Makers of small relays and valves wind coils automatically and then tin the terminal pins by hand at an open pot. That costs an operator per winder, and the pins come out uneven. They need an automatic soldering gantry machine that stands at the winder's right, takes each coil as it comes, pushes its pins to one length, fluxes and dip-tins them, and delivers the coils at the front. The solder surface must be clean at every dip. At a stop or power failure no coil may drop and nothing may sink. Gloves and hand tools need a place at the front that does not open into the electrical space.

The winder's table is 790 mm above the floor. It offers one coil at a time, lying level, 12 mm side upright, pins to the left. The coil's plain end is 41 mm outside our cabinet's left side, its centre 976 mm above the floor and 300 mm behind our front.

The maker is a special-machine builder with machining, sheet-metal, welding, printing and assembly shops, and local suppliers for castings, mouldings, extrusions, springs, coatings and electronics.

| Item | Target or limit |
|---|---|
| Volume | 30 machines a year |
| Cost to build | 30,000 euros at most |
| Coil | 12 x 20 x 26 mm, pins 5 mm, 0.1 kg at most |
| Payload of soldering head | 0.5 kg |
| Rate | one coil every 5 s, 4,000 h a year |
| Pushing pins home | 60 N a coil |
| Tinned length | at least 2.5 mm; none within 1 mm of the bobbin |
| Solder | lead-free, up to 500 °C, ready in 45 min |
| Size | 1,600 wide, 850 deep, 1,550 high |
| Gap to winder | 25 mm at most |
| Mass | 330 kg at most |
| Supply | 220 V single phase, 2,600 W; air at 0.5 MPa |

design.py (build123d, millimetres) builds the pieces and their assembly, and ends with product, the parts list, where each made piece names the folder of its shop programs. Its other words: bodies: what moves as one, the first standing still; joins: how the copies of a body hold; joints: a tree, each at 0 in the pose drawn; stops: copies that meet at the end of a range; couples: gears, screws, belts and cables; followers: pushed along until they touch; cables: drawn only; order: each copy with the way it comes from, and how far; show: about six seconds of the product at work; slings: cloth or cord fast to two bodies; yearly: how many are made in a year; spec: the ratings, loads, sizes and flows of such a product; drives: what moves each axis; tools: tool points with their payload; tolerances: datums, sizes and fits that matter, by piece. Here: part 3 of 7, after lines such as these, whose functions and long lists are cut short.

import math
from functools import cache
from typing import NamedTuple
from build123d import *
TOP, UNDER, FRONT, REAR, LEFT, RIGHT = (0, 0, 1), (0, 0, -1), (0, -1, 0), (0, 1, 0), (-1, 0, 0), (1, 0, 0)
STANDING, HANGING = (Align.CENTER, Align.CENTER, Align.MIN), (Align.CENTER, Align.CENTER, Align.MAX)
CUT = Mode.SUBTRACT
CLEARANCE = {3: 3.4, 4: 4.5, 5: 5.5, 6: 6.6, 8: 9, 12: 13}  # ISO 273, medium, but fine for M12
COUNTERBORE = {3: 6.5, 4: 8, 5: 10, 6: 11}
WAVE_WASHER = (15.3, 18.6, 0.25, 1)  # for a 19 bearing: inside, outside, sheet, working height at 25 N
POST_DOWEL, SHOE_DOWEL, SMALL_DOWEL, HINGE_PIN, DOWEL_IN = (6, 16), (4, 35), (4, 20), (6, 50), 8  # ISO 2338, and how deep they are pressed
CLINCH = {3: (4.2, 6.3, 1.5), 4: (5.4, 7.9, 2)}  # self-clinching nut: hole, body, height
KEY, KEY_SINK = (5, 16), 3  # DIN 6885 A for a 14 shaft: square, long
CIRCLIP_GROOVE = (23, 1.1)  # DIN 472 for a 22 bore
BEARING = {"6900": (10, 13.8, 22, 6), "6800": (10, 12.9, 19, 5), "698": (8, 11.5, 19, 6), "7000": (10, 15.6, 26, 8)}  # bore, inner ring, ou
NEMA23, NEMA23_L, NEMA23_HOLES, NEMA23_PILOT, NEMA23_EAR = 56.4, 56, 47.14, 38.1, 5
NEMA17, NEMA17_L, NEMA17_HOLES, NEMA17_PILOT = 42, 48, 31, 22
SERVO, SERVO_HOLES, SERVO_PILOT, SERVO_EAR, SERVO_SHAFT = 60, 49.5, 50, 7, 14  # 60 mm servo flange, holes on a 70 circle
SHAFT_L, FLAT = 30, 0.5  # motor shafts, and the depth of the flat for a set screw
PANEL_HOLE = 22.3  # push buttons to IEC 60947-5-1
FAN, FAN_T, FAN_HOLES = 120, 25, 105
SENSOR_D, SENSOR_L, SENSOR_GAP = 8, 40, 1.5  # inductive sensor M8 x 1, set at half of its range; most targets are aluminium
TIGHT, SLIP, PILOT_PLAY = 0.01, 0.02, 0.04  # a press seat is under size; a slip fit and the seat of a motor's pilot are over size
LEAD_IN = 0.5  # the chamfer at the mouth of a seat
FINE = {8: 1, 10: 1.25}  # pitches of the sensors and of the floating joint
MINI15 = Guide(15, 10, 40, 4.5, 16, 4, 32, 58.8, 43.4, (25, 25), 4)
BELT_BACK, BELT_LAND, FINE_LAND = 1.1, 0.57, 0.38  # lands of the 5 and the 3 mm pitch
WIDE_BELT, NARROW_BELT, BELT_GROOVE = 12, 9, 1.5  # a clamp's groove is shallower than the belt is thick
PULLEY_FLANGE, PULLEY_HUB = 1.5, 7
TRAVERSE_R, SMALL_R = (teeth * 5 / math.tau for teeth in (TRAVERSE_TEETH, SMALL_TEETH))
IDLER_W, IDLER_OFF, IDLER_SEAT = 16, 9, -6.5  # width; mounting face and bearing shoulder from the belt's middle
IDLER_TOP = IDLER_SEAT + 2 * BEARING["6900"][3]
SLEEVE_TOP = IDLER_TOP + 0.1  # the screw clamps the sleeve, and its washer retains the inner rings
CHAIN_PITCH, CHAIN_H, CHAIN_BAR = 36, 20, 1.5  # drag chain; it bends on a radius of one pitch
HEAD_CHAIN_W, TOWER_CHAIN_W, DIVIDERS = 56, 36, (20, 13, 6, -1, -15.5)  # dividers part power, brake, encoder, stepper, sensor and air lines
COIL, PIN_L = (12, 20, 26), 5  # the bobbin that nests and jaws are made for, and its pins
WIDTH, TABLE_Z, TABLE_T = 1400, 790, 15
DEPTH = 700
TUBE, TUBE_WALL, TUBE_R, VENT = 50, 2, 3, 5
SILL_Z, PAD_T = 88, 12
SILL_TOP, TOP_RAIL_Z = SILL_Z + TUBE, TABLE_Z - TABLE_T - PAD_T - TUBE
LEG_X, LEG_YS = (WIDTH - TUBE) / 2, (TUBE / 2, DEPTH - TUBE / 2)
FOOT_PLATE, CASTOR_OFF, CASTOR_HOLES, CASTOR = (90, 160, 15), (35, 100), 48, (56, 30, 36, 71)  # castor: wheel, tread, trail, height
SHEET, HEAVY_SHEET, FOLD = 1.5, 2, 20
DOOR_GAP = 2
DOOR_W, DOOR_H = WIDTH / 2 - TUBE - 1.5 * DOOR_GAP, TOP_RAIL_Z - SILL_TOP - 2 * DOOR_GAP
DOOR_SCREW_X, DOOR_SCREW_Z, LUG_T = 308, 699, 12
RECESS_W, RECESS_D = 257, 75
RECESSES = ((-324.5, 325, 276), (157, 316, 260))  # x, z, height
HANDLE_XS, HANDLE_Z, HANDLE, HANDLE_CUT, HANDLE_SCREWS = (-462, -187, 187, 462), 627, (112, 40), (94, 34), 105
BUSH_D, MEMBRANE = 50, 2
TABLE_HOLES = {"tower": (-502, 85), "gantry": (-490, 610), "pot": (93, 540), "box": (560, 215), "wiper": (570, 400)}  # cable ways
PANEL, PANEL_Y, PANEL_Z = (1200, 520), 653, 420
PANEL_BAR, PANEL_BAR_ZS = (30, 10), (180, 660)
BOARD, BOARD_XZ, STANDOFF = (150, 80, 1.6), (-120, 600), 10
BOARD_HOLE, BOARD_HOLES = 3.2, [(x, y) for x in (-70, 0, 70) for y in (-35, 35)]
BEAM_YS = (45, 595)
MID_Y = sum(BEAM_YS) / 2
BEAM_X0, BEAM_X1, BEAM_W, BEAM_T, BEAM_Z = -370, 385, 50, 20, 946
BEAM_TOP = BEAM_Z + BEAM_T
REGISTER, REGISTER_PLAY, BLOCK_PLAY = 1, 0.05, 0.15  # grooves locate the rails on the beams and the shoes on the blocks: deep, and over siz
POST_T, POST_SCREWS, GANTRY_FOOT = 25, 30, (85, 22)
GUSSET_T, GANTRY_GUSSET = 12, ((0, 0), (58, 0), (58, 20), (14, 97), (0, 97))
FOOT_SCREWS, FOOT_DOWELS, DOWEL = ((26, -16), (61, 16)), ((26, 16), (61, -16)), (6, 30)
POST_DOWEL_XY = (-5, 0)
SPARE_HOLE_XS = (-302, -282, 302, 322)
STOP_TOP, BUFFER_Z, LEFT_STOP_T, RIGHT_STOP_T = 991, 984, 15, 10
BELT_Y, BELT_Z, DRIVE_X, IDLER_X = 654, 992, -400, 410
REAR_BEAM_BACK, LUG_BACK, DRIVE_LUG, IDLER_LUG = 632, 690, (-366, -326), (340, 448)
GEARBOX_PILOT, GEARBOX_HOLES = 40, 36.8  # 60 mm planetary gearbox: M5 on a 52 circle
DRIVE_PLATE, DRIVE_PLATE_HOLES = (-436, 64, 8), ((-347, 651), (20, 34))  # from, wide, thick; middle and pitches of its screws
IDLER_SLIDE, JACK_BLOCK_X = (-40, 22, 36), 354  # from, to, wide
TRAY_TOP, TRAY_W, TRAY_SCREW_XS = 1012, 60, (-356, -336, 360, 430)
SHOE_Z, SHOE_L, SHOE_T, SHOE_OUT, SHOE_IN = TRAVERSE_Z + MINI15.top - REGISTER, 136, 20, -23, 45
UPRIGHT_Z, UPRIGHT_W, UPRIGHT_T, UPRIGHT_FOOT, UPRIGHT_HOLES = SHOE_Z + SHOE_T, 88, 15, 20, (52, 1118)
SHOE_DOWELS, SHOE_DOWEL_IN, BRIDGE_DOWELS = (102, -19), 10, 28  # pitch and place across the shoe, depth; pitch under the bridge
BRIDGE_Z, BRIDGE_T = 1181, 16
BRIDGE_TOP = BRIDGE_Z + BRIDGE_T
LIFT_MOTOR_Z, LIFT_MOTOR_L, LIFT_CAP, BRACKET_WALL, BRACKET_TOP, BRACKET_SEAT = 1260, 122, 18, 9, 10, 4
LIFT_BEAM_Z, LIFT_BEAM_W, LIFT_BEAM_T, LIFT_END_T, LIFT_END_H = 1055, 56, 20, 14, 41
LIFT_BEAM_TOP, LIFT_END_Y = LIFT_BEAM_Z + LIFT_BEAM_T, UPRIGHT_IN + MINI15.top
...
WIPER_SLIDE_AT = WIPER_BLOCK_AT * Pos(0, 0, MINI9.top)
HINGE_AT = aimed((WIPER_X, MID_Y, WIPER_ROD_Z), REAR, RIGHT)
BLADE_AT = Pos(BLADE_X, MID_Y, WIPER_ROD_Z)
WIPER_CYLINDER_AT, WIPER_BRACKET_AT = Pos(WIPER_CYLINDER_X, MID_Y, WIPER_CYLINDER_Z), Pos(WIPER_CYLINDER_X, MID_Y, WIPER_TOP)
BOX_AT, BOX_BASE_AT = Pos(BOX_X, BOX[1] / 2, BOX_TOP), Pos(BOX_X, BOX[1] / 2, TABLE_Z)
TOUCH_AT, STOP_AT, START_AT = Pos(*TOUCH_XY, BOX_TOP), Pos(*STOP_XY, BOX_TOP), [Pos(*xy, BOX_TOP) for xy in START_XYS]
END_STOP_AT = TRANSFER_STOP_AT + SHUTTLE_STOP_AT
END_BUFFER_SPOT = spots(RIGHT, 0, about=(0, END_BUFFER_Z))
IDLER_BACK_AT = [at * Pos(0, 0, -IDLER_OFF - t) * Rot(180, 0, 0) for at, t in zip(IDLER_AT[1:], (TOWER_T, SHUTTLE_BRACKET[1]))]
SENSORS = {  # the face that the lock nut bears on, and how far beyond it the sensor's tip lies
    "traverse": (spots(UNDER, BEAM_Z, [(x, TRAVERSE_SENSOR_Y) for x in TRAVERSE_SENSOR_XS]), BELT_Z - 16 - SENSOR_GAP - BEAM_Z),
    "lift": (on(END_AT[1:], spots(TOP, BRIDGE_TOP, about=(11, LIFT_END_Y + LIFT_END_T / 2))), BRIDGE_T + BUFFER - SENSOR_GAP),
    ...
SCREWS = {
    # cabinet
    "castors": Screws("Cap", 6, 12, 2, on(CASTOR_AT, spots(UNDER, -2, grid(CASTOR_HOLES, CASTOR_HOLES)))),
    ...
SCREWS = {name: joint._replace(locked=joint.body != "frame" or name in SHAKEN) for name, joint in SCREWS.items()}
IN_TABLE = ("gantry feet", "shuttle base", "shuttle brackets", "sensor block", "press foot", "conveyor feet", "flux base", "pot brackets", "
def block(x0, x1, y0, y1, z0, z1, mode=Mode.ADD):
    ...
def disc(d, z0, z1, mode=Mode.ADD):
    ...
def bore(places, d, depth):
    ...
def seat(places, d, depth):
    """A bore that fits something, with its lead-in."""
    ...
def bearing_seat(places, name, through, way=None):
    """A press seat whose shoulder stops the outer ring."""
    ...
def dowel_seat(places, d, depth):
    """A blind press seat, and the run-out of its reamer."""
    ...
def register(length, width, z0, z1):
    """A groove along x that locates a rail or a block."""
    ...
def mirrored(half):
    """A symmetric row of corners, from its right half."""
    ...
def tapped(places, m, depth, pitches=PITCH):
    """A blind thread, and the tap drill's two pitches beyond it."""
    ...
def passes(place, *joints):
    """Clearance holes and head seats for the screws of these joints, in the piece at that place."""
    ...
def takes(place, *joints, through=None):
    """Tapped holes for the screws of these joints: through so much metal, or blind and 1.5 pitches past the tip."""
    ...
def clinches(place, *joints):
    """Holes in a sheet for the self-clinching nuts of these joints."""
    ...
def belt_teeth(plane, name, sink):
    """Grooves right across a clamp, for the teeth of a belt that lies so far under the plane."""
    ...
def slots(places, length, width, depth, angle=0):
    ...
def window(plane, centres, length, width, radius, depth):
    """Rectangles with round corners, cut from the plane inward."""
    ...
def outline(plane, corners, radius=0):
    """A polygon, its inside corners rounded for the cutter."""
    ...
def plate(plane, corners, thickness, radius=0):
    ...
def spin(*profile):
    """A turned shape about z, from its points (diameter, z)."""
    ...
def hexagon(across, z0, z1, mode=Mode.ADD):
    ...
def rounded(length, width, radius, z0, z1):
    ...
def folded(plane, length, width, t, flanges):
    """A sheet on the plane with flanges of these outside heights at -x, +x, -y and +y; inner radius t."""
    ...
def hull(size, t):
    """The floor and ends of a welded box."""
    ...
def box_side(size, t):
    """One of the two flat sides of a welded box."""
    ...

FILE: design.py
def frame_tube(length, mitred=False):
    """Square tube along x, with a vent for welding."""
    with BuildPart() as tube:
        with BuildSketch(Plane.YZ):
            RectangleRounded(TUBE, TUBE, TUBE_R)
            RectangleRounded(TUBE - 2 * TUBE_WALL, TUBE - 2 * TUBE_WALL, TUBE_R - TUBE_WALL, mode=CUT)
        extrude(amount=length / 2, both=True)
        if mitred:
            for side in (-1, 1):
                split(bisect_by=Plane((side * (length - TUBE) / 2, 0, 0), z_dir=(-side, -1, 0)))
        bore(spots(REAR, TUBE / 2), VENT, TUBE_WALL)
    return tube.part


# ---------------------------------------------------------------- made pieces: cabinet

DOOR_PLANE = Plane((0, 0, 0), x_dir=LEFT, z_dir=REAR)


def make_leg():
    with BuildPart() as leg:
        with BuildSketch():
            RectangleRounded(TUBE, TUBE, TUBE_R)
            RectangleRounded(TUBE - 2 * TUBE_WALL, TUBE - 2 * TUBE_WALL, TUBE_R - TUBE_WALL, mode=CUT)
        extrude(amount=TOP_RAIL_Z - SILL_Z)
    return leg.part


def make_sill():
    return frame_tube(WIDTH - 2 * TUBE)


def make_cross_tube():
    return frame_tube(DEPTH - 2 * TUBE)


def make_top_rail():
    return frame_tube(WIDTH, mitred=True)


def make_end_rail():
    return frame_tube(DEPTH, mitred=True)


def make_foot_plate():
    width, length, t = FOOT_PLATE
    with BuildPart() as foot:
        block(-TUBE / 2, width - TUBE / 2, -TUBE / 2, length - TUBE / 2, -t / 2, t / 2)
        fillet(foot.edges().filter_by(Axis.Z), TUBE_R)
        bore(spots(TOP, t / 2), 16, t)  # M16 for the levelling foot
        bore(spots(TOP, t / 2, grid(CASTOR_HOLES, CASTOR_HOLES), CASTOR_OFF), SCREWS["castors"].m, t)
    return foot.part


def make_table_pad():
    with BuildPart() as pad:
        rounded(TUBE, TUBE, TUBE_R, 0, PAD_T)
        takes(PAD_AT[0], "table", through=PAD_T)
    return pad.part


def make_door_lug():
    reach = TOP_RAIL_Z - DOOR_SCREW_Z
    with BuildPart() as lug:  # reaches round the door's fold to the back of its face
        plate(Plane.YZ, ((0, -8), (FOLD + 22, -8), (FOLD + 22, reach), (FOLD + 2, reach), (FOLD + 2, 8), (0, 8)), LUG_T, 2)
        takes(LUG_AT[0], "doors")
    return lug.part


def make_panel_bar():
    with BuildPart() as bar:
        block(TUBE - WIDTH / 2, WIDTH / 2 - TUBE, 0, PANEL_BAR[1], -PANEL_BAR[0] / 2, PANEL_BAR[0] / 2)
        takes(PANEL_BAR_AT[0], "panel", through=PANEL_BAR[1])
    return bar.part


def make_floor():
    with BuildPart() as floor:
        Box(WIDTH - 2 * FOLD - 4, DEPTH - 2 * FOLD - 4, SHEET, align=STANDING)
        window(Plane.XY.offset(SHEET), grid(2 * LEG_X, DEPTH - TUBE), TUBE + 10, TUBE + 10, 5, SHEET)
        bore(seen(FLOOR_AT, [LINK_AT]), 20.5, SHEET)
    return floor.part


def side_panel(side, ways):
    with BuildPart() as panel:
        folded(Plane((0, 0, 0), x_dir=REAR, z_dir=(-side, 0, 0)), DEPTH - 2 * TUBE, TOP_RAIL_Z - SILL_TOP, SHEET, (FOLD,) * 4)
        for place, d in ways:
            bore(seen(SIDE_PANEL_AT[side > 0], [place]), d, SHEET)
    return panel.part


def make_left_panel():
    return side_panel(-1, [])


def make_right_panel():
    return side_panel(1, [(SWITCH_AT, PANEL_HOLE), (INLET_AT, 20.5), (AIR_INLET_AT, 20.5)])


def door_pan():
    folded(DOOR_PLANE, DOOR_W, DOOR_H, SHEET, (FOLD,) * 4)
    bore(DOOR_SCREW_SPOTS, CLEARANCE[5], SHEET)
    bore(sunk(DOOR_PINS, -DOOR_GAP - SHEET), 7, SHEET)


def handle_openings(k):
    centre = DOOR_AT[k].position
    window(Plane.XZ, [(x - centre.X, HANDLE_Z - centre.Z) for x in HANDLE_XS[2 * k:2 * k + 2]], *HANDLE_CUT, 1, SHEET)


def door_openings(k):
    x, z, height = RECESSES[k]
    centre = DOOR_AT[k].position
    window(Plane.XZ, [(x - centre.X, z - centre.Z)], RECESS_W - 1, height - 1, 1, SHEET)
    handle_openings(k)


def make_left_door():
    with BuildPart() as door:
        door_pan()
        door_openings(0)
        passes(DOOR_AT[0], "left handles")
    return door.part


def make_right_door():
    with BuildPart() as door:
        door_pan()
        door_openings(1)
        passes(DOOR_AT[1], "right handles", "fan")
        bore(seen(DOOR_AT[1], [GUARD_AT]), FAN - 4, SHEET)
    return door.part


def make_rear_panel():
    with BuildPart() as panel:
        door_pan()
        window(Plane.XZ, [(x, 60 + 20 * row) for x in (-180, 0, 180) for row in range(5)], 140, 6, 2, SHEET)  # air outlets
        handle_openings(0)
        passes(REAR_PANEL_AT[0], "rear handles")
    return panel.part


def recess(height):
    with BuildPart() as box:
        folded(Plane.XZ, RECESS_W + 2 * SHEET, height + 2 * SHEET, SHEET, (RECESS_D,) * 4)
        with Locations(*[(x, -SHEET, z) for x, z in grid(RECESS_W, height)]):
            Box(2 * SHEET, 2 * SHEET, 2 * SHEET)  # welds close the bend reliefs
        with Locations(*[(x, -RECESS_D / 2, z) for x, z in grid(RECESS_W + SHEET, height)]):
            Box(SHEET, RECESS_D, 2 * SHEET)  # and the seams
    return box.part


def make_left_recess():
    return recess(RECESSES[0][2])


def make_right_recess():
    return recess(RECESSES[1][2])


def make_table():
    with BuildPart() as table:
        rounded(WIDTH, DEPTH, TUBE_R, 0, TABLE_T)
        bore(seen(TABLE_AT, BUSH_AT.values()), BUSH_D, TABLE_T)
        bore(seen(TABLE_AT, TOWER_POST_AT), 12, TABLE_T)  # M12 for the tower's studs
        bore(seen(TABLE_AT, [TABLE_EARTH_AT]), 6, TABLE_T)  # M6 for the earth screw
        seat(seen(TABLE_AT, on(GANTRY_FOOT_AT, spots(TOP, 0, FOOT_DOWELS))), DOWEL[0] - TIGHT, TABLE_T)
        passes(TABLE_AT, "table", "pot")
        takes(TABLE_AT, *IN_TABLE, through=TABLE_T)
    return table.part


def make_electrical_panel():
    with BuildPart() as panel:
        block(-PANEL[0] / 2, PANEL[0] / 2, 0, HEAVY_SHEET, -PANEL[1] / 2, PANEL[1] / 2)
        fillet(panel.edges().filter_by(Axis.Y), 5)
        passes(PANEL_AT, "panel")
        clinches(PANEL_AT, "top-hat rails", "devices", "earth bar")
        bore(seen(PANEL_AT, STANDOFF_AT), CLINCH[3][0], HEAVY_SHEET)
    return panel.part


def make_output_board():
    with BuildPart() as board:
        Box(*BOARD, align=STANDING)
        bore(spots(TOP, BOARD[2], BOARD_HOLES), BOARD_HOLE, BOARD[2])
    return board.part


# ---------------------------------------------------------------- made pieces: gantry

def make_gantry_foot():
    length, t = GANTRY_FOOT
    with BuildPart() as foot:
        block(-POST_T / 2, length - POST_T / 2, -BEAM_W / 2, BEAM_W / 2, 0, t)
        passes(GANTRY_FOOT_AT[1], "post feet", "gusset feet", "gantry feet")
        seat(spots(UNDER, 0, FOOT_DOWELS), DOWEL[0] + SLIP, t)
        seat(spots(TOP, t, about=POST_DOWEL_XY), POST_DOWEL[0] + SLIP, t)
    return foot.part


def make_gantry_post():
    with BuildPart() as post:
        Box(POST_T, BEAM_W, POST_H, align=STANDING)
        takes(POST_AT[2], "post feet", "left stops")
        passes(POST_AT[2], "gusset posts")
        dowel_seat(seen(POST_AT[2], POST_DOWEL_AT[2::4]), POST_DOWEL[0], DOWEL_IN)
    return post.part


def make_gantry_gusset():
    with BuildPart() as gusset:
        plate(Plane.XZ, GANTRY_GUSSET, GUSSET_T)
        takes(GANTRY_GUSSET_AT[1], "gusset feet", "gusset posts")
    return gusset.part


def beam_features(k):
    """What the two beams share: the rail's groove, and the holes for posts, rail and stops."""
    register(WIDTH, MINI15.width + REGISTER_PLAY, BEAM_T - REGISTER, BEAM_T)
    seat(seen(BEAM_AT[k], [at * Rot(180, 0, 0) for at in POST_DOWEL_AT[4 + 2 * k:6 + 2 * k]]), POST_DOWEL[0] + SLIP, BEAM_T)
    passes(BEAM_AT[k], "beams", "left stops")
    takes(BEAM_AT[k], "traverse rails", "right stops")


def make_front_beam():
    with BuildPart() as beam:
        block(BEAM_X0, BEAM_X1, -BEAM_W / 2, BEAM_W / 2, 0, BEAM_T)
        beam_features(0)
        tapped(spots(FRONT, -BEAM_W / 2, [(x, 12) for x in SPARE_HOLE_XS]), 3, 6)
    return beam.part


def make_rear_beam():
    near, back, lug = -BEAM_W / 2, REAR_BEAM_BACK - BEAM_YS[1], LUG_BACK - BEAM_YS[1]
    corners = ((BEAM_X0, near), (BEAM_X1, near), (BEAM_X1, back), (IDLER_LUG[1], back), (IDLER_LUG[1], lug), (IDLER_LUG[0], lug), (IDLER_LUG[0], back),
               (DRIVE_LUG[1], back), (DRIVE_LUG[1], lug), (DRIVE_LUG[0], lug), (DRIVE_LUG[0], back + 8), (BEAM_X0, -near))
    with BuildPart() as beam:  # its lugs carry the drive plate and the idler
        extrude(outline(Plane.XY, corners, 8), BEAM_T)
        beam_features(1)
        bore(seen(BEAM_AT[1], SENSORS["traverse"][0]), SENSOR_D, BEAM_T)
        takes(BEAM_AT[1], "drive plate", "chain tray")
        takes(BEAM_AT[1], "idler slide", "jack block", through=BEAM_T)
    return beam.part


def make_drive_plate():
    x0, width, t = DRIVE_PLATE
    with BuildPart() as carrier:  # the servo lifts out with it
        block(x0 - DRIVE_X, DRIVE_LUG[1] - DRIVE_X, -width / 2, width / 2, 0, t)
        seat(spots(UNDER, 0), GEARBOX_PILOT + PILOT_PLAY, t)
        passes(GEARBOX_AT, "gearbox", "drive plate")
    return carrier.part


def make_left_stop():
    with BuildPart() as stop:
        block(-LEFT_STOP_T, 0, -BEAM_W / 2, BEAM_W / 2, 0, STOP_TOP - BEAM_TOP)
        passes(LEFT_STOP_AT[0], "left stops")
        bore(seen(LEFT_STOP_AT[0], TRAVERSE_BUFFER_AT[:1]), 4, LEFT_STOP_T)
    return stop.part


def make_right_stop():
    with BuildPart() as stop:
        block(0, RIGHT_STOP_T, -BEAM_W / 2, BEAM_W / 2, 1, STOP_TOP - BEAM_Z)
        passes(RIGHT_STOP_AT[0], "right stops")
        bore(seen(RIGHT_STOP_AT[0], TRAVERSE_BUFFER_AT[1:2]), 4, RIGHT_STOP_T)
    return stop.part


def make_idler_slide():
    x0, x1, width = IDLER_SLIDE
    with BuildPart() as slide:
        block(x0, x1, -width / 2, width / 2, 0, IDLER_SLIDE_T)
        slots(seen(IDLER_SLIDE_AT, SCREWS["idler slide"].at), 11, 6.4, IDLER_SLIDE_T)
        takes(IDLER_SLIDE_AT, "traverse idler", through=IDLER_SLIDE_T)
    return slide.part


def make_jack_block():
    with BuildPart() as jack:
        Box(12, IDLER_SLIDE[2], SCREWS["jack block"].grip, align=STANDING)
        passes(JACK_BLOCK_AT, "jack block")
        takes(JACK_BLOCK_AT, "jack", through=12)
    return jack.part


def idler_sizes(radius):
    """Across the running face and across the flanges."""
    return round(2 * (radius - BELT_LAND), 1), round(2 * radius + 4)


def idler(radius):
    """A flanged idler for two 6900 bearings and a DIN 472 circlip."""
    (rim, flange), half, outside = idler_sizes(radius), IDLER_W / 2, BEARING["6900"][2]
    with BuildPart() as wheel:
        spin((outside - 3, -half), (flange, -half), (flange, PULLEY_FLANGE - half), (rim, PULLEY_FLANGE - half), (rim, half - PULLEY_FLANGE), (flange, half - PULLEY_FLANGE),
             (flange, half), (outside - 3, half))
        seat(spots(TOP, half), outside - TIGHT, half - IDLER_SEAT)
        disc(CIRCLIP_GROOVE[0], IDLER_TOP, IDLER_TOP + CIRCLIP_GROOVE[1], CUT)
    return wheel.part


def make_traverse_idler():
    return idler(TRAVERSE_R)


def make_small_idler():
    return idler(SMALL_R)


def make_idler_sleeve():
    journal, top = BEARING["6900"][0], SLEEVE_TOP
    with BuildPart() as sleeve:
        spin((CLEARANCE[6], -IDLER_OFF), (13.5, -IDLER_OFF), (13.5, IDLER_SEAT), (journal, IDLER_SEAT), (journal, top - 0.4), (journal - 0.8, top), (CLEARANCE[6], top))
    return sleeve.part


def make_chain_tray():
    with BuildPart() as tray:
        folded(Plane((0, 0, 0), x_dir=LEFT, z_dir=UNDER), IDLER_LUG[1] - DRIVE_PLATE[0], TRAY_W, HEAVY_SHEET, (0, 0, 0, TRAY_TOP - BEAM_Z))
        passes(TRAY_AT, "chain tray")
        clinches(TRAY_AT, "head chain, fixed end")
        bore(seen(TRAY_AT, sunk(SCREWS["idler slide"].at, BEAM_TOP + IDLER_SLIDE_T - TRAY_TOP)), 14, HEAVY_SHEET)  # passes the key for tensioning the belt
    return tray.part


# ---------------------------------------------------------------- made pieces: head

def make_shoe():
    with BuildPart() as shoe:  # one shoe serves both ends, so it has the tie's holes on both sides
        block(-SHOE_L / 2, SHOE_L / 2, SHOE_OUT, SHOE_IN, 0, SHOE_T)
        register(SHOE_L, MINI15.block_w + BLOCK_PLAY, 0, REGISTER)
        dowel_seat(seen(SHOE_AT[0], SHOE_DOWEL_AT[:2]), SHOE_DOWEL[0], SHOE_DOWEL_IN)
        passes(SHOE_AT[0], "shoes", "tie")
        passes(SHOE_AT[1], "tie")
        takes(SHOE_AT[0], "uprights")
        takes(SHOE_AT[1], "belt bracket")
        tapped(spots(FRONT, SHOE_OUT, grid(13, 0), (0, 7)), 3, 6)
        tapped(seen(SHOE_AT[0], LIFT_BUFFER_AT[:1]), 4, 10)
    return shoe.part


def make_head_plate():
    wide, narrow, top = SHOE_L / 2, UPRIGHT_W / 2, BRIDGE_Z - UPRIGHT_Z
    with BuildPart() as upright:
        plate(Plane.XZ, ((-wide, 0), (wide, 0), (wide, UPRIGHT_FOOT), (narrow, UPRIGHT_FOOT), (narrow, top), (-narrow, top), (-narrow, UPRIGHT_FOOT), (-wide, UPRIGHT_FOOT)), UPRIGHT_T, 3.5)
        passes(UPRIGHT_AT[1], "uprights")
        seat(seen(UPRIGHT_AT[0], [at * Rot(180, 0, 0) for at in SHOE_DOWEL_AT[:2]]), SHOE_DOWEL[0] + SLIP, UPRIGHT_FOOT)
        dowel_seat(seen(UPRIGHT_AT[0], BRIDGE_DOWEL_AT), SMALL_DOWEL[0], DOWEL_IN)
        takes(UPRIGHT_AT[1], "lift rails", "bridge")
        takes(UPRIGHT_AT[1], "chain bracket", through=UPRIGHT_T)
    return upright.part


def make_tie():
    end, near, far = MID_Y - BEAM_YS[0] - TIE_START, TIE_X - TIE_W / 2, TIE_X + TIE_W / 2
    with BuildPart() as tie:  # joins the shoes and holds the screw's floating bearing
        extrude(outline(Plane.XY, ((near, -end), (far, -end), (far, end), (near, end), (near, 16), (-7, 16), (-15, 8), (-15, -8), (-7, -16), (near, -16)), 7), -TIE_T)
        bearing_seat(spots(TOP, 0), "698", TIE_T)
        takes(TIE_AT, "tie", through=TIE_T)
    return tie.part


def make_bridge():
    with BuildPart() as bridge:
        Box(UPRIGHT_W, 2 * (HEAD_BACK - MID_Y), BRIDGE_T, align=STANDING)
        window(Plane.XY.offset(BRIDGE_T), grid(0, 320), 52, 160, 10, BRIDGE_T)  # lighten it and pass the cables
        seat(spots(UNDER, 0), HOUSING_FLANGE, SCREW_SHOULDER_Z + HOUSING_TOP - BRIDGE_Z)
        bore(spots(UNDER, 0), HOUSING_LIP, BRIDGE_T)
        bore(seen(BRIDGE_AT, SENSORS["lift"][0]), SENSOR_D, BRIDGE_T)
        bore(seen(BRIDGE_AT, BULKHEAD_AT), 5, BRIDGE_T)  # air passages, M5 at both ends
        tapped(seen(BRIDGE_AT, LIFT_BUFFER_AT[2:]), 4, 10)
        seat(seen(BRIDGE_AT, [at * Rot(180, 0, 0) for at in BRIDGE_DOWEL_AT]), SMALL_DOWEL[0] + SLIP, BRIDGE_T)
        passes(BRIDGE_AT, "bridge", "housing", "motor bracket")
    return bridge.part


def make_bearing_housing():
    flange, under, top = HOUSING_FLANGE - PILOT_PLAY, HOUSING_TOP - HOUSING_FLANGE_T, HOUSING_TOP - 0.2
    with BuildPart() as housing:  # two 7000 bearings stand proud of it, so that the bridge clamps their outer rings
        spin((HOUSING_LIP, -3), (HOUSING_D, -3), (HOUSING_D, under), (flange, under), (flange, top - LEAD_IN), (flange - 2 * LEAD_IN, top), (HOUSING_LIP, top))
        seat(spots(TOP, top), BEARING["7000"][2], top)
        takes(BALL_SCREW_AT, "housing", through=HOUSING_FLANGE_T)
    return housing.part


def make_motor_bracket(opened=True):
    height, way = LIFT_MOTOR_Z - BRIDGE_TOP, HOUSING_HOLES + COUNTERBORE[4]
    with BuildPart() as bracket:
        Box(SERVO, SERVO, height, align=STANDING)
        block(BRACKET_WALL - SERVO / 2, SERVO / 2 - BRACKET_WALL, -SERVO / 2, SERVO / 2, 0, height - BRACKET_TOP, CUT)
        seat(spots(TOP, height), SERVO_PILOT + PILOT_PLAY, BRACKET_SEAT)
        if opened:  # passes the coupling, and the driver for the bearing housing's screws
            window(Plane.XY.offset(height), [(0, 0)], way, way, COUNTERBORE[4] / 2, BRACKET_TOP)
        takes(MOTOR_BRACKET_AT, "motor bracket", "lift motor")
    return bracket.part


def make_belt_bracket():
    with BuildPart() as bracket:
        block(-52, 52, 0, BELT_FRONT - HEAD_BACK, -16, 16)
        passes(BELT_BRACKET_AT, "belt bracket")
        takes(BELT_BRACKET_AT, "belt clamp", through=BELT_FRONT - HEAD_BACK)
    return bracket.part


def make_belt_clamp():
    with BuildPart() as clamp:
        Box(CLAMP_L["traverse"], BELT_CLAMP_T, 32, align=(Align.CENTER, Align.MIN, Align.CENTER))
        Box(CLAMP_L["traverse"], 2 * BELT_GROOVE, WIDE_BELT + 1, mode=CUT)
        belt_teeth(Plane.XZ, "traverse", BELT_GROOVE)
        passes(BELT_CLAMP_AT, "belt clamp")
    return clamp.part


def make_chain_bracket():
    with BuildPart() as bracket:
        folded(Plane.XY, 72, LUG_BACK - HEAD_BACK, HEAVY_SHEET, (0, 0, 45, 0))
        passes(CHAIN_BRACKET_AT, "chain bracket")
        clinches(CHAIN_BRACKET_AT, "head chain, moving end")
    return bracket.part


def make_lift_end():
    with BuildPart() as end:
        Box(LIFT_BEAM_W, LIFT_END_T, LIFT_END_H, align=STANDING)
        passes(LIFT_END_AT[0], "lift ends", "lift beam")
    return end.part


def make_lift_beam():
    with BuildPart() as beam:
        Box(LIFT_BEAM_W, 2 * (MID_Y - BEAM_YS[0] - LIFT_END_Y), LIFT_BEAM_T, align=STANDING)
        window(Plane.XY.offset(LIFT_BEAM_T), grid(0, 380), 34, 104, 10, LIFT_BEAM_T)
        window(Plane.XY.offset(LIFT_BEAM_T), grid(0, 136), 34, 72, 10, LIFT_BEAM_T)
        seat(spots(TOP, LIFT_BEAM_T), NUT_D + PILOT_PLAY, LIFT_BEAM_T)
        takes(LIFT_BEAM_AT, "lift beam", "ball nut")
        passes(LIFT_BEAM_AT, "hangers")
    return beam.part


def hanger(side):
    """What the two hangers share: a 6800 bearing's seat in the inner face, and the screws from the lift beam."""
    inner = spots((0, -side, 0), -side * HANGER_T / 2)
    plate(Plane.XZ, HANGER, HANGER_T, 7)
    bearing_seat(inner, "6800", HANGER_T)
    takes(HANGER_AT[side > 0], "hangers")


def make_front_hanger():
    with BuildPart() as front:
        hanger(-1)
        bore(seen(HANGER_AT[0], SENSORS["tilt"][0]), SENSOR_D, HANGER_T)
    return front.part


def make_rear_hanger():
    with BuildPart() as rear:
        hanger(1)
        bore(spots(REAR, HANGER_T / 2, about=TILT_MOTOR), NEMA17_PILOT + 2 * TILT_TAKE_UP + 1, HANGER_T)
        slots(seen(HANGER_AT[1], SCREWS["tilt motor"].at), CLEARANCE[3] + 2 * TILT_TAKE_UP, CLEARANCE[3], HANGER_T, -TILT_BELT_ANGLE)
    return rear.part


def make_cradle():
    with BuildPart() as cradle:
        Box(*CRADLE)
        seat(seen(CRADLE_AT, STUB_AT), BEARING["6800"][0], STUB_IN + 2)
        bore(spots(TOP, CRADLE[2] / 2, GRIPPER_PORTS), 5, CRADLE[2])  # air passages, M5
        bore(seen(CRADLE_AT, [PROBE_AT]), 6, CRADLE[2])  # M6 for the level probe
        passes(CRADLE_AT, "head gripper")
    return cradle.part


def make_stub_shaft():
    d = BEARING["6800"][0]
    with BuildPart() as stub:  # pressed into the cradle
        spin((0, -STUB_IN), (d - 1, -STUB_IN), (d + 0.04, 0.5 - STUB_IN), (d + 0.04, 0), (12.5, 0), (12.5, 1), (d, 1), (d, STUB_OUT - 0.5), (d - 1, STUB_OUT), (0, STUB_OUT))
        block(d / 2 - FLAT, d, -d, d, 12, STUB_OUT, CUT)
    return stub.part


def jaw(length):
    with BuildPart() as blade:
        block(0, JAW_T, -length / 2, length / 2, 0, JAW_TOP - JAW_TIP)
        passes(JAW_AT[0], "head jaw")
    return blade.part


def pad(length):
    with BuildPart() as strip:
        block(-PAD[0], 0, -length / 2, length / 2, 0, PAD[1])
    return strip.part


def make_head_jaw():
    return jaw(HEAD_JAW_L)


def make_head_pad():
    return pad(HEAD_JAW_L)  # sponge, so that all four coils are held whatever their tolerance


def make_arm_jaw():
    return jaw(ARM_JAW_L + 2)


def make_arm_pad():
    return pad(ARM_JAW_L)


# ---------------------------------------------------------------- made pieces: tower

def make_tower_post():
    with BuildPart() as post:
        hexagon(TOWER_POST_AF, 0, TOWER_POST_L)
        tapped(spots(UNDER, 0) + spots(TOP, TOWER_POST_L), 12, TOWER_STUD[1] + 3)
    return post.part


def make_tower_plate():
    with BuildPart() as top:
        Box(TOWER_W, TOWER_Y1 - TOWER_Y0, TOWER_T, align=STANDING)
        bore(seen(TOWER_PLATE_AT, sunk(TOWER_POST_AT, TABLE_Z - TOWER_TOP)), CLEARANCE[12], TOWER_T)
        seat(spots(TOP, TOWER_T, about=(0, TRANSFER_MOTOR_Y - TOWER_PLATE_AT.position.Y)), NEMA23_PILOT + PILOT_PLAY, TOWER_T)
        slots(seen(TOWER_PLATE_AT, IDLER_BACK_AT[:1]), 16, CLEARANCE[6], TOWER_T)
        bore(seen(TOWER_PLATE_AT, SENSORS["transfer"][0]), SENSOR_D, TOWER_T)
        takes(TOWER_PLATE_AT, "transfer rails", "transfer stops", "tower bracket")
        takes(TOWER_PLATE_AT, "transfer motor", through=TOWER_T)
    return top.part


def make_transfer_plate():
    x0, x1, depth, t = TRANSFER_PLATE
    with BuildPart() as carriage:
        block(x0, x1, -depth / 2, depth / 2, -t, 0)
        passes(TRANSFER_PLATE_AT, "transfer plate", "anchor", "gib", "swing plate")
        takes(TRANSFER_PLATE_AT, "tower chain, moving end", through=t)
    return carriage.part


def make_end_stop():
    with BuildPart() as stop:  # the carriage meets its buffer end on, with the block well on its rail
        plate(Plane.XZ, END_STOP, END_STOP_W, 3.5)
        passes(END_STOP_AT[0], "transfer stops")
        tapped(END_BUFFER_SPOT, 4, 9)
    return stop.part


def make_belt_anchor():
    t, length, height = ANCHOR
    with BuildPart() as anchor:  # holds the belt's teeth in the gib
        block(-t, 0, -length / 2, length / 2, 0, height)
        takes(ANCHOR_AT, "anchor")
    return anchor.part

def make_belt_gib():
    with BuildPart() as gib:
        block(0, GIB[0], -GIB[1] / 2, GIB[1] / 2, 0, GIB[2])
        belt_teeth(Plane((0, 0, 0), x_dir=REAR, z_dir=LEFT), "transfer", 0)
        takes(GIB_AT, "gib")
    return gib.part


def make_swing_plate():
    width, t, lower = SWING_PLATE
    with BuildPart() as hanger_plate:
        block(-width / 2, width / 2, 0, t, lower - SWING_Z, TRANSFER_PLATE_Z - TRANSFER_PLATE[3] - SWING_Z)
        seat(spots(FRONT, 0), GEARBOX_PILOT + PILOT_PLAY, 4)
        bore(spots(FRONT, 0), SERVO_SHAFT + 10, t)
        bore(seen(SWING_PLATE_AT, SENSORS["swing"][0]), SENSOR_D, t)
        takes(SWING_PLATE_AT, "swing plate")
        passes(SWING_PLATE_AT, "swing motor")
    return hanger_plate.part


def make_swing_arm(keyed=True):
    with BuildPart() as arm:
        plate(Plane.XZ, ARM, ARM_T, 7)
        seat(spots(FRONT, -ARM_T / 2), SERVO_SHAFT + SLIP, ARM_T)
        if keyed:
            block(-KEY[0] / 2, KEY[0] / 2, -ARM_T / 2, ARM_T / 2, 0, KEYWAY, CUT)
        bore(spots(FRONT, -ARM_T / 2, [(69, 50), (69, 68)]), 7, ARM_T)  # for the ties of the air tubes
        takes(ARM_AT, "arm", through=-ARM[0][0])
        takes(ARM_AT, "reach cylinder", through=ARM_T)
    return arm.part


def make_gripper_adapter():
    with BuildPart() as adapter:
        block(-TWIN[0] / 2, TWIN[0] / 2, ARM_T / 2 + 0.5 - ARM_GRIPPER_Y, GRIPPER[1] / 2, 0, ADAPTER_T)
        bore(spots(TOP, ADAPTER_T, GRIPPER_PORTS), 5, ADAPTER_T)  # air passages, M5
        passes(ARM_GRIPPER_AT, "adapter", "arm gripper")
    return adapter.part


def make_tower_bracket():
    reach = TOWER_CHAIN_X + TOWER_CHAIN_W / 2 - TOWER_X - TOWER_W / 2
    with BuildPart() as bracket:
        folded(Plane((reach / 2, 0, 0), x_dir=RIGHT, z_dir=UNDER), reach, CHAIN_PITCH, HEAVY_SHEET, (TOWER_BRACKET_AT.position.Z - TOWER_Z - 5, 0, 0, 0))
        passes(TOWER_BRACKET_AT, "tower bracket")
        clinches(TOWER_BRACKET_AT, "tower chain, fixed end")
    return bracket.part


# ---------------------------------------------------------------- made pieces: shuttle and press

def make_shuttle_base():
    x0, x1, width, height = SHUTTLE_BASE
    with BuildPart() as base:
        Box(x1 - x0, width, height, align=STANDING)
        with Locations(*[(0, y, z) for y, z in ((-width / 2, 7), (-width / 2, 17))]):
            Box(x1 - x0, 3, 4, mode=CUT)  # grooves along its front
        passes(SHUTTLE_BASE_AT, "shuttle base")
        takes(SHUTTLE_BASE_AT, "shuttle rail", "shuttle stops")
    return base.part


def make_shuttle_foot():
    with BuildPart() as foot:
        Box(SHUTTLE_FOOT[0], SHUTTLE_BASE[2], SHUTTLE_FOOT[1], align=STANDING)
        passes(SHUTTLE_FOOT_AT[0], "shuttle base")
    return foot.part


def shuttle_angle(place):
    width, t, height, toe = SHUTTLE_BRACKET
    block(-width / 2, width / 2, 0, t, 0, height)
    block(-width / 2, width / 2, -toe, 0, 0, t)
    passes(place, "shuttle brackets")


def make_shuttle_motor_bracket():
    with BuildPart() as bracket:
        shuttle_angle(SHUTTLE_BRACKET_AT[0])
        seat(spots(REAR, SHUTTLE_BRACKET[1], about=(0, SHUTTLE_PULLEY_Z - TABLE_Z)), NEMA23_PILOT + PILOT_PLAY, SHUTTLE_BRACKET[1])
        takes(SHUTTLE_BRACKET_AT[0], "shuttle motor")
    return bracket.part


def make_shuttle_idler_bracket():
    with BuildPart() as bracket:
        shuttle_angle(SHUTTLE_BRACKET_AT[1])
        slots(seen(SHUTTLE_BRACKET_AT[1], IDLER_BACK_AT[1:]), 16, CLEARANCE[6], SHUTTLE_BRACKET[1])
    return bracket.part


def make_nest_bar(lead_in=True):
    (length, width, depth), (lead, angle), top = NEST, NEST_LEAD_IN, Plane.XY.offset(NEST_BAR[2])
    with BuildPart() as bar:
        Box(*NEST_BAR, align=STANDING)
        window(top, NEST_XYS, length, width, 1, depth)
        bore([at for xy in NEST_XYS for at in spots(TOP, NEST_BAR[2], grid(length - 2, width - 2), xy)], NEST_RELIEF, depth)
        window(top, NEST_XYS, *PIN_SLOT, 2.2, depth + PIN_L)  # its floor is the anvil on which the press levels the pins
        if lead_in:
            with BuildSketch(top) as mouths:
                with Locations(*NEST_XYS):
                    RectangleRounded(length + 2 * lead, width + 2 * lead, 1 + lead)
            extrude(mouths.sketch, lead / math.tan(math.radians(angle)), dir=UNDER, taper=angle, mode=CUT)
        passes(NEST_AT, "nest bar", "shuttle clamp")
        takes(NEST_AT, "flag")
    return bar.part


def make_shuttle_clamp():
    with BuildPart() as clamp:
        Box(CLAMP_L["shuttle"], 24, 9, align=HANGING)
        Box(CLAMP_L["shuttle"], NARROW_BELT + 1, BELT_GROOVE, align=HANGING, mode=CUT)
        belt_teeth(Plane.XY, "shuttle", BELT_GROOVE)
        takes(SHUTTLE_CLAMP_AT, "shuttle clamp", through=9)
    return clamp.part


def make_shuttle_flag():
    with BuildPart() as flag:
        block(-NEST_BAR[0] / 2, NEST_BAR[0] / 2, -SHEET, 0, -FLAG_H, 0)
        fillet(flag.edges().filter_by(Axis.Y), 2)
        passes(FLAG_AT, "flag")
    return flag.part


def make_sensor_block():
    with BuildPart() as holder:
        Box(*SENSOR_BLOCK, align=STANDING)
        bore(seen(SENSOR_BLOCK_AT, SENSORS["shuttle"][0]), SENSOR_D, SENSOR_BLOCK[1])
        passes(SENSOR_BLOCK_AT, "sensor block")
    return holder.part


def make_press_foot():
    with BuildPart() as foot:
        block(-PRESS_FOOT[0], 0, -PRESS_COLUMN[1] / 2, PRESS_COLUMN[1] / 2, 0, PRESS_FOOT[1])
        passes(PRESS_FOOT_AT, "press column", "press gusset foot", "press foot")
    return foot.part


def make_press_column():
    with BuildPart() as column:
        Box(*PRESS_COLUMN, align=STANDING)
        takes(PRESS_COLUMN_AT, "press column")
        takes(PRESS_COLUMN_AT, "press plate", through=PRESS_COLUMN[0])
        passes(PRESS_COLUMN_AT, "press gusset")
    return column.part


def make_press_gusset():
    with BuildPart() as gusset:
        plate(Plane.XZ, PRESS_GUSSET, GUSSET_T)
        takes(PRESS_GUSSET_AT, "press gusset foot", "press gusset")
    return gusset.part


def make_press_plate():
    with BuildPart() as cheek:  # reaches forward over the shuttle
        plate(Plane.YZ, PRESS_PLATE, PRESS_PLATE_T, 12)
        passes(PRESS_PLATE_AT, "press plate")
        takes(PRESS_PLATE_AT, "press rail", "press cap", "press stops")
        dowel_seat(seen(PRESS_PLATE_AT, PRESS_DOWEL_AT[:2]), SMALL_DOWEL[0], DOWEL_IN)
    return cheek.part


def make_press_cap():
    length, width, t = PRESS_CAP
    x0 = PRESS_PLATE_X - PRESS_PLATE_T - PRESS_X
    with BuildPart() as cap:
        block(x0, x0 + length, -width / 2, width / 2, 0, t)
        bore(spots(TOP, t), PRESS_ROD + 4, t)
        passes(PRESS_CAP_AT, "press cap", "press cylinder")
    return cap.part


def straddling(size, plate_t):
    """A block with a groove for the edge of its plate, which keeps it from turning; a dowel takes the thrust."""
    x0, x1, t, height = size
    block(x0, x1, -t, STRADDLE, 0, height)
    block(-(plate_t + REGISTER_PLAY) / 2, (plate_t + REGISTER_PLAY) / 2, 0, STRADDLE, 0, height, CUT)
    seat(spots(FRONT, -t, about=(0, height / 2)), SMALL_DOWEL[0] + SLIP, t)


def make_press_stop():
    with BuildPart() as stop:
        straddling(PRESS_STOP, PRESS_PLATE_T)
        passes(PRESS_STOP_AT[1], "press stops")
        bore(seen(PRESS_STOP_AT[1], [STOP_NUT_AT]), 6, PRESS_STOP[3])  # M6 for the stop bolt
    return stop.part


def make_slide_plate():
    with BuildPart() as web:
        Box(*SLIDE_PLATE, align=STANDING)
        passes(SLIDE_PLATE_AT, "slide plate")
        takes(SLIDE_PLATE_AT, "press slide", through=SLIDE_PLATE[0])
        takes(SLIDE_PLATE_AT, "dog")
        dowel_seat(seen(SLIDE_PLATE_AT, PRESS_DOWEL_AT[2:]), SMALL_DOWEL[0], DOWEL_IN)
    return web.part


def make_press_slide():
    with BuildPart() as slide:  # the floating joint is screwed in and locked before it goes on its plate
        Box(*PRESS_SLIDE, align=STANDING)
        tapped(spots(TOP, PRESS_SLIDE[2]), 10, 16, FINE)
        passes(PRESS_TOOL_AT, "press slide")
        takes(PRESS_TOOL_AT, "press tool")
    return slide.part


def make_press_dog():
    with BuildPart() as dog:
        straddling(DOG, SLIDE_PLATE[0])
        passes(DOG_AT, "dog")
    return dog.part


def make_press_tool():
    with BuildPart() as tool:  # seats all four coils in their nests and presses their pins to one length
        Box(*PRESS_TOOL, align=HANGING)
        passes(PRESS_TOOL_AT, "press tool")
    return tool.part


def make_press_pad():
    with BuildPart() as strip:
        block(-PRESS_TOOL[0] / 2, PRESS_TOOL[0] / 2, -PRESS_TOOL[1] / 2, PRESS_TOOL[1] / 2, -PRESS_TOOL[2] - PRESS_PAD_T, -PRESS_TOOL[2])
        bore(seen(PRESS_TOOL_AT, sunk(SCREWS["press tool"].at, -PRESS_PAD_T)), COUNTERBORE[5], PRESS_PAD_T)
    return strip.part


# ---------------------------------------------------------------- made pieces: conveyor and flux station

def drum_seats(side):
    return spots((-side, 0, 0), -side * CONVEYOR_SIDE[0] / 2, grid(DRUM_PITCH, 0), (0, DRUM_Z - CONVEYOR_Z))


def make_conveyor_left_side():
    with BuildPart() as cheek:
        Box(*CONVEYOR_SIDE, align=STANDING)
        seat(drum_seats(-1), BEARING["6800"][2] + SLIP, BEARING["6800"][3] + WAVE_WASHER[3])  # these bearings float on wave washers
        bore(drum_seats(-1), BEARING["6800"][2] - 3, CONVEYOR_SIDE[0])
        passes(CONVEYOR_SIDE_AT[0], "conveyor left", "conveyor mount")
    return cheek.part


def make_conveyor_right_side():
    with BuildPart() as cheek:
        Box(*CONVEYOR_SIDE, align=STANDING)
        bearing_seat(drum_seats(1), "6800", CONVEYOR_SIDE[0], GEAR_MOTOR_PILOT[0] + PILOT_PLAY)  # bored in one with the seat of the motor's pilot
        passes(CONVEYOR_SIDE_AT[1], "conveyor right", "gear motor")
    return cheek.part


def make_conveyor_bed():
    with BuildPart() as bed:
        Box(CONVEYOR_IN, *BED)
        takes(BED_AT, "conveyor left", "conveyor right")
    return bed.part


def make_cross_bar():
    with BuildPart() as bar:
        Box(CONVEYOR_IN, *CROSS_BAR)
        takes(CROSS_BAR_AT[0], "conveyor left", "conveyor right")
    return bar.part


def make_conveyor_foot():
    length, width, t = CONVEYOR_FOOT
    with BuildPart() as foot:
        block(-length, 0, -width / 2, width / 2, 0, t)
        passes(CONVEYOR_FOOT_AT[0], "conveyor legs", "conveyor feet")
    return foot.part


def make_conveyor_leg():
    with BuildPart() as leg:
        plate(Plane.XZ, CONVEYOR_LEG, CONVEYOR_LEG_T, 7)
        takes(CONVEYOR_LEG_AT[0], "conveyor legs", "conveyor mount")
    return leg.part


def make_drum():
    d, width = DRUM
    journal, shoulder, end = BEARING["6800"][0], CONVEYOR_IN / 2, CONVEYOR_IN / 2 + BEARING["6800"][3]
    half = [(d, CROWN[0] / 2), (d - CROWN[1], width / 2), (16, width / 2), (16, shoulder - 0.5), (12.5, shoulder - 0.5), (12.5, shoulder), (journal, shoulder), (journal, end - 0.4), (journal - 0.8, end), (0, end)]
    with BuildPart() as drum:
        spin(*[(across, -z) for across, z in half[::-1]], *half)
        seat(spots(TOP, end), DRUM_BORE[0] + SLIP, DRUM_BORE[1])  # for the motor's shaft
        bore(spots(TOP, end), DRUM_BORE[0] - 0.2, DRUM_BORE[1] + 1)  # run-out of the reamer
        takes(DRUM_AT[0], "drum", through=8)
    return drum.part


def make_parts_tray():
    with BuildPart() as tray:
        folded(Plane.XY, PARTS_TRAY[0], PARTS_TRAY[1], SHEET, (PARTS_TRAY[2],) * 4)
    return tray.part


def make_reject_bin():
    with BuildPart() as bin_:
        hull(REJECT_BIN, SHEET)
    return bin_.part


def make_reject_bin_side():
    return box_side(REJECT_BIN, SHEET)


def make_flux_base():
    with BuildPart() as base:
        Box(*FLUX_BASE, align=STANDING)
        passes(FLUX_BASE_AT, "flux brackets", "flux base", "flux cylinder")
        takes(FLUX_BASE_AT, "pump", through=FLUX_BASE[2])
    return base.part


def make_flux_bracket():
    with BuildPart() as bracket:
        plate(Plane.XZ, FLUX_BRACKET, FLUX_BRACKET_T, 10)
        takes(FLUX_BRACKET_AT[0], "flux brackets")
        bore(seen(FLUX_BRACKET_AT[0], sunk(SCREWS["tabs"].at[:4], TAB[1])), 3, FLUX_BRACKET_T)
        tapped(seen(FLUX_BRACKET_AT[0], sunk(SCREWS["tabs"].at[8:], TAB[1])), 3, 5)
    return bracket.part


def make_deck_tab():
    with BuildPart() as tab:
        block(-TAB[0] / 2, TAB[0] / 2, -TAB[1], 0, 0, TAB[2])
        passes(TAB_AT[0], "tabs")
    return tab.part


def make_flux_deck():
    x0, x1 = FLUX_BRACKET[3][0] + 0.3, FLUX_BRACKET[2][0] - 0.3
    with BuildPart() as deck:  # lifts out for cleaning
        block(x0, x1, 0.3 - FLUX_BASE[1] / 2, FLUX_BASE[1] / 2 - 0.3, 0, HEAVY_SHEET)
        window(Plane.XY.offset(HEAVY_SHEET), [(CUP_X - FLUX_X, MID_Y - FLUX_Y)], CUP[0] + 2, CUP[1] + 2, 1, HEAVY_SHEET)
    return deck.part


def make_flux_cup():
    (well, length, depth), brim = CUP_WELL, Plane.XY.offset(CUP[2])
    with BuildPart() as cup:  # well, weir and gutter
        Box(*CUP, align=STANDING)
        window(brim, [(TILT_X + (WEIR_T + GUTTER_W) / 2 - CUP_X, 0)], well + WEIR_T + GUTTER_W, length, 3.5, WEIR_DROP)
        for x, width in ((TILT_X, well), (GUTTER_X, GUTTER_W)):
            window(brim, [(x - CUP_X, 0)], width, length, 3.5, depth)
        bore(seen(CUP_AT, BARB_AT), 5, CUP[2] - depth)  # M5 for the barbs of feed and return
        passes(CUP_AT, "cup")
    return cup.part


def make_flux_tank():
    with BuildPart() as tank:
        hull(FLUX_TANK, SHEET)
    return tank.part


def make_flux_tank_side():
    return box_side(FLUX_TANK, SHEET)


# ---------------------------------------------------------------- made pieces: solder pot, wiper, operator box

def make_heat_barrier():
    with BuildPart() as barrier:
        Box(POT[0] - 12, POT[1] - 20, BARRIER_T, align=STANDING)
        passes(BARRIER_AT, "pot")
    return barrier.part


def make_pot_casing():
    with BuildPart() as casing:
        hull(POT, HEAVY_SHEET)
        passes(POT_AT, "pot")
        clinches(POT_AT, "wiring box")
        bore(seen(POT_AT, LEAD_WAYS + sunk([THERMOCOUPLE_AT], (HEATER_BLOCK[1] - POT[1]) / 2)), 10, HEAVY_SHEET)  # for leads and probe
    return casing.part


def make_pot_casing_side():
    return box_side(POT, HEAVY_SHEET)


def make_heater_block():
    height = HEATER_BLOCK[2]
    with BuildPart() as heater:
        Box(*HEATER_BLOCK, align=STANDING)
        with Locations((0, 0, height)):
            Box(HEATER_BED[0], HEATER_BLOCK[1], HEATER_BED[1], align=HANGING, mode=CUT)
        with Locations(*spots(TOP, height - HEATER_BED[1], grid(HEATER_PITCH, 0))):
            Box(HEATER[0] + 0.1, HEATER_BLOCK[1], HEATER[0] + 0.05, align=HANGING, mode=CUT)
        takes(HEATER_BLOCK_AT, "pot")
        takes(HEATER_BLOCK_AT, "heaters", through=(HEATER_BLOCK[0] - HEATER_PITCH - HEATER[0]) / 2)
        tapped(seen(HEATER_BLOCK_AT, [THERMOCOUPLE_AT, BLOCK_EARTH_AT]), 6, 12)
    return heater.part


def make_crucible():
    line = [Vector(*corner) for corner in mirrored(CRUCIBLE_HALF)]
    normals = [(b - a).normalized().rotate(Axis.Z, 90) for a, b in zip(line, line[1:])]
    mitres = [(a + b) / (1 + a.dot(b)) for a, b in zip(normals[:1] + normals, normals + normals[-1:])]
    skins = {side: [corner + mitre * side * SHEET / 2 for corner, mitre in zip(line, mitres)] for side in (-1, 1)}
    with BuildPart() as crucible:  # floor, walls, slopes and lips are one bent sheet
        with BuildSketch(Plane.XZ) as section_:
            Polygon(*skins[-1], *skins[1][::-1], align=None)
            for side, skin in skins.items():
                for corner, a, b in zip(skin[1:], normals, normals[1:]):
                    fillet(section_.vertices().sort_by_distance(corner)[0], SHEET if side * a.cross(b).Z > 0 else 2 * SHEET)
        extrude(section_.sketch, CRUCIBLE_L / 2, both=True)
    return crucible.part


def make_crucible_side():
    with BuildPart() as side:  # closes an end, and hooks over the heater block's
        plate(Plane.XZ, mirrored(CRUCIBLE_SIDE), SHEET)
    return side.part


def make_pot_rim():
    with BuildPart() as rim:  # covers the liner at each end of the crucible
        rounded(*RIM, 2, 0, HEAVY_SHEET)
    return rim.part


def make_pot_bracket():
    width, t, height, toe, toe_t = POT_BRACKET
    with BuildPart() as bracket:
        block(-width / 2, width / 2, -t, 0, 0, height)
        block(-width / 2, width / 2, -toe, -t, 0, toe_t)
        passes(POT_BRACKET_AT[0], "pot brackets")
    return bracket.part


def make_dross_bin():
    with BuildPart() as bin_:
        hull(DROSS_BIN, SHEET)
    return bin_.part


def make_dross_bin_side():
    return box_side(DROSS_BIN, SHEET)


def make_bin_stop():
    with BuildPart() as stop:
        Box(*BIN_STOP, align=STANDING)
        passes(BIN_STOP_AT, "bin stop")
    return stop.part


def make_wiper_foot():
    length, width, t = WIPER_FOOT
    with BuildPart() as foot:
        block(-length, 0, -width / 2, width / 2, 0, t)
        passes(WIPER_FOOT_AT, "wiper stand", "wiper foot")
    return foot.part


def make_wiper_stand():
    with BuildPart() as stand:
        plate(Plane.XZ, WIPER_STAND, WIPER_STAND_T, 8)
        takes(WIPER_STAND_AT, "wiper stand", "wiper plate")
    return stand.part


def make_wiper_plate():
    x0, x1, width, t = WIPER_PLATE
    with BuildPart() as top:
        block(x0 - WIPER_STAND_X, x1 - WIPER_STAND_X, -width / 2, width / 2, 0, t)
        passes(WIPER_PLATE_AT, "wiper plate", "wiper bracket")
        takes(WIPER_PLATE_AT, "wiper rail", through=t)
    return top.part


def make_wiper_bracket():
    t, width, height = WIPER_BRACKET
    with BuildPart() as bracket:
        block(-t, 0, -width / 2, width / 2, 0, height)
        bore(spots(RIGHT, 0, about=(0, WIPER_CYLINDER_Z - WIPER_TOP)), 9, t)
        tapped(spots(FRONT, -width / 2, grid(0, 14), (-t / 2, WIPER_CYLINDER_Z - WIPER_TOP)), 3, 5)
        takes(WIPER_BRACKET_AT, "wiper bracket")
        passes(WIPER_BRACKET_AT, "wiper cylinder")
    return bracket.part


def make_wiper_slide():
    roof = WIPER_ROD_Z + ROD_GROOVE[1] - WIPER_SLIDE_AT.position.Z
    with BuildPart() as slide:  # the rods hinge in its grooves, so that the blade follows the crucible's slopes
        Box(*WIPER_SLIDE, align=STANDING)
        tapped(spots(RIGHT, WIPER_SLIDE[0] / 2, about=(0, WIPER_CYLINDER_Z - WIPER_SLIDE_AT.position.Z)), 5, 10)  # for the piston rod
        with Locations(*spots(TOP, 0, grid(0, WIPER_ROD_PITCH))):
            Box(WIPER_SLIDE[0], ROD_GROOVE[0], roof, align=STANDING, mode=CUT)
        seat(seen(WIPER_SLIDE_AT, sunk([HINGE_AT], -WIPER_SLIDE[1] / 2)), HINGE_PIN[0] - TIGHT, WIPER_SLIDE[1])
        passes(WIPER_SLIDE_AT, "wiper slide")
        takes(WIPER_SLIDE_AT, "blade depth", through=WIPER_SLIDE[2] - roof)
    return slide.part


def make_wiper_rod():
    with BuildPart() as rod:
        Cylinder(WIPER_ROD[0] / 2, WIPER_ROD[1], align=STANDING)
        tapped(spots(UNDER, 0), 4, 11)
        bore(spots(REAR, WIPER_ROD[0] / 2, about=(0, WIPER_ROD[1] - WIPER_SLIDE[0] / 2)), HINGE_PIN[0] + 0.1, WIPER_ROD[0])
    return rod.part


def make_blade_holder():
    with BuildPart() as holder:
        Box(*BLADE_HOLDER, align=(Align.MIN, Align.CENTER, Align.CENTER))
        passes(BLADE_AT, "blade holder")
        takes(BLADE_AT, "blade", through=BLADE_HOLDER[0])
    return holder.part


def make_wiper_blade():
    with BuildPart() as blade:
        block(-SHEET, 0, BLADE_YS[0] - MID_Y, BLADE_YS[1] - MID_Y, BLADE_Z - WIPER_ROD_Z, BLADE_HOLDER[2] / 2)
        fillet(blade.edges().filter_by(Axis.X), 2)
        passes(BLADE_AT, "blade holder", "blade")
    return blade.part


def make_box_base():
    with BuildPart() as base:
        folded(Plane.XY, BOX[0] - 2 * SHEET, BOX[1] - 8, HEAVY_SHEET, (24, 24, 0, 0))
        bore(seen(BOX_BASE_AT, spots(TOP, TABLE_Z + HEAVY_SHEET, [TABLE_HOLES["box"]])), BUSH_D + 8, HEAVY_SHEET)
        passes(BOX_BASE_AT, "box base")
        clinches(BOX_BASE_AT, "box cover")
    return base.part


def make_operator_box():
    with BuildPart() as box:
        folded(Plane((0, 0, 0), x_dir=RIGHT, z_dir=UNDER), BOX[0], BOX[1], SHEET, (BOX[2] - 0.5,) * 4)
        window(Plane.XY, [(TOUCH_XY[0] - BOX_X, TOUCH_XY[1] - BOX[1] / 2)], *TOUCH_CUT, 1, SHEET)
        bore(seen(BOX_AT, [STOP_AT] + START_AT), PANEL_HOLE, SHEET)
        bore(seen(BOX_AT, spots(FRONT, 0, [(x, BOX_HOLE_Z) for x in BOX_HOLE_XS])), 5.5, SHEET)
        passes(BOX_AT, "box cover", "touch panel")
    return box.part
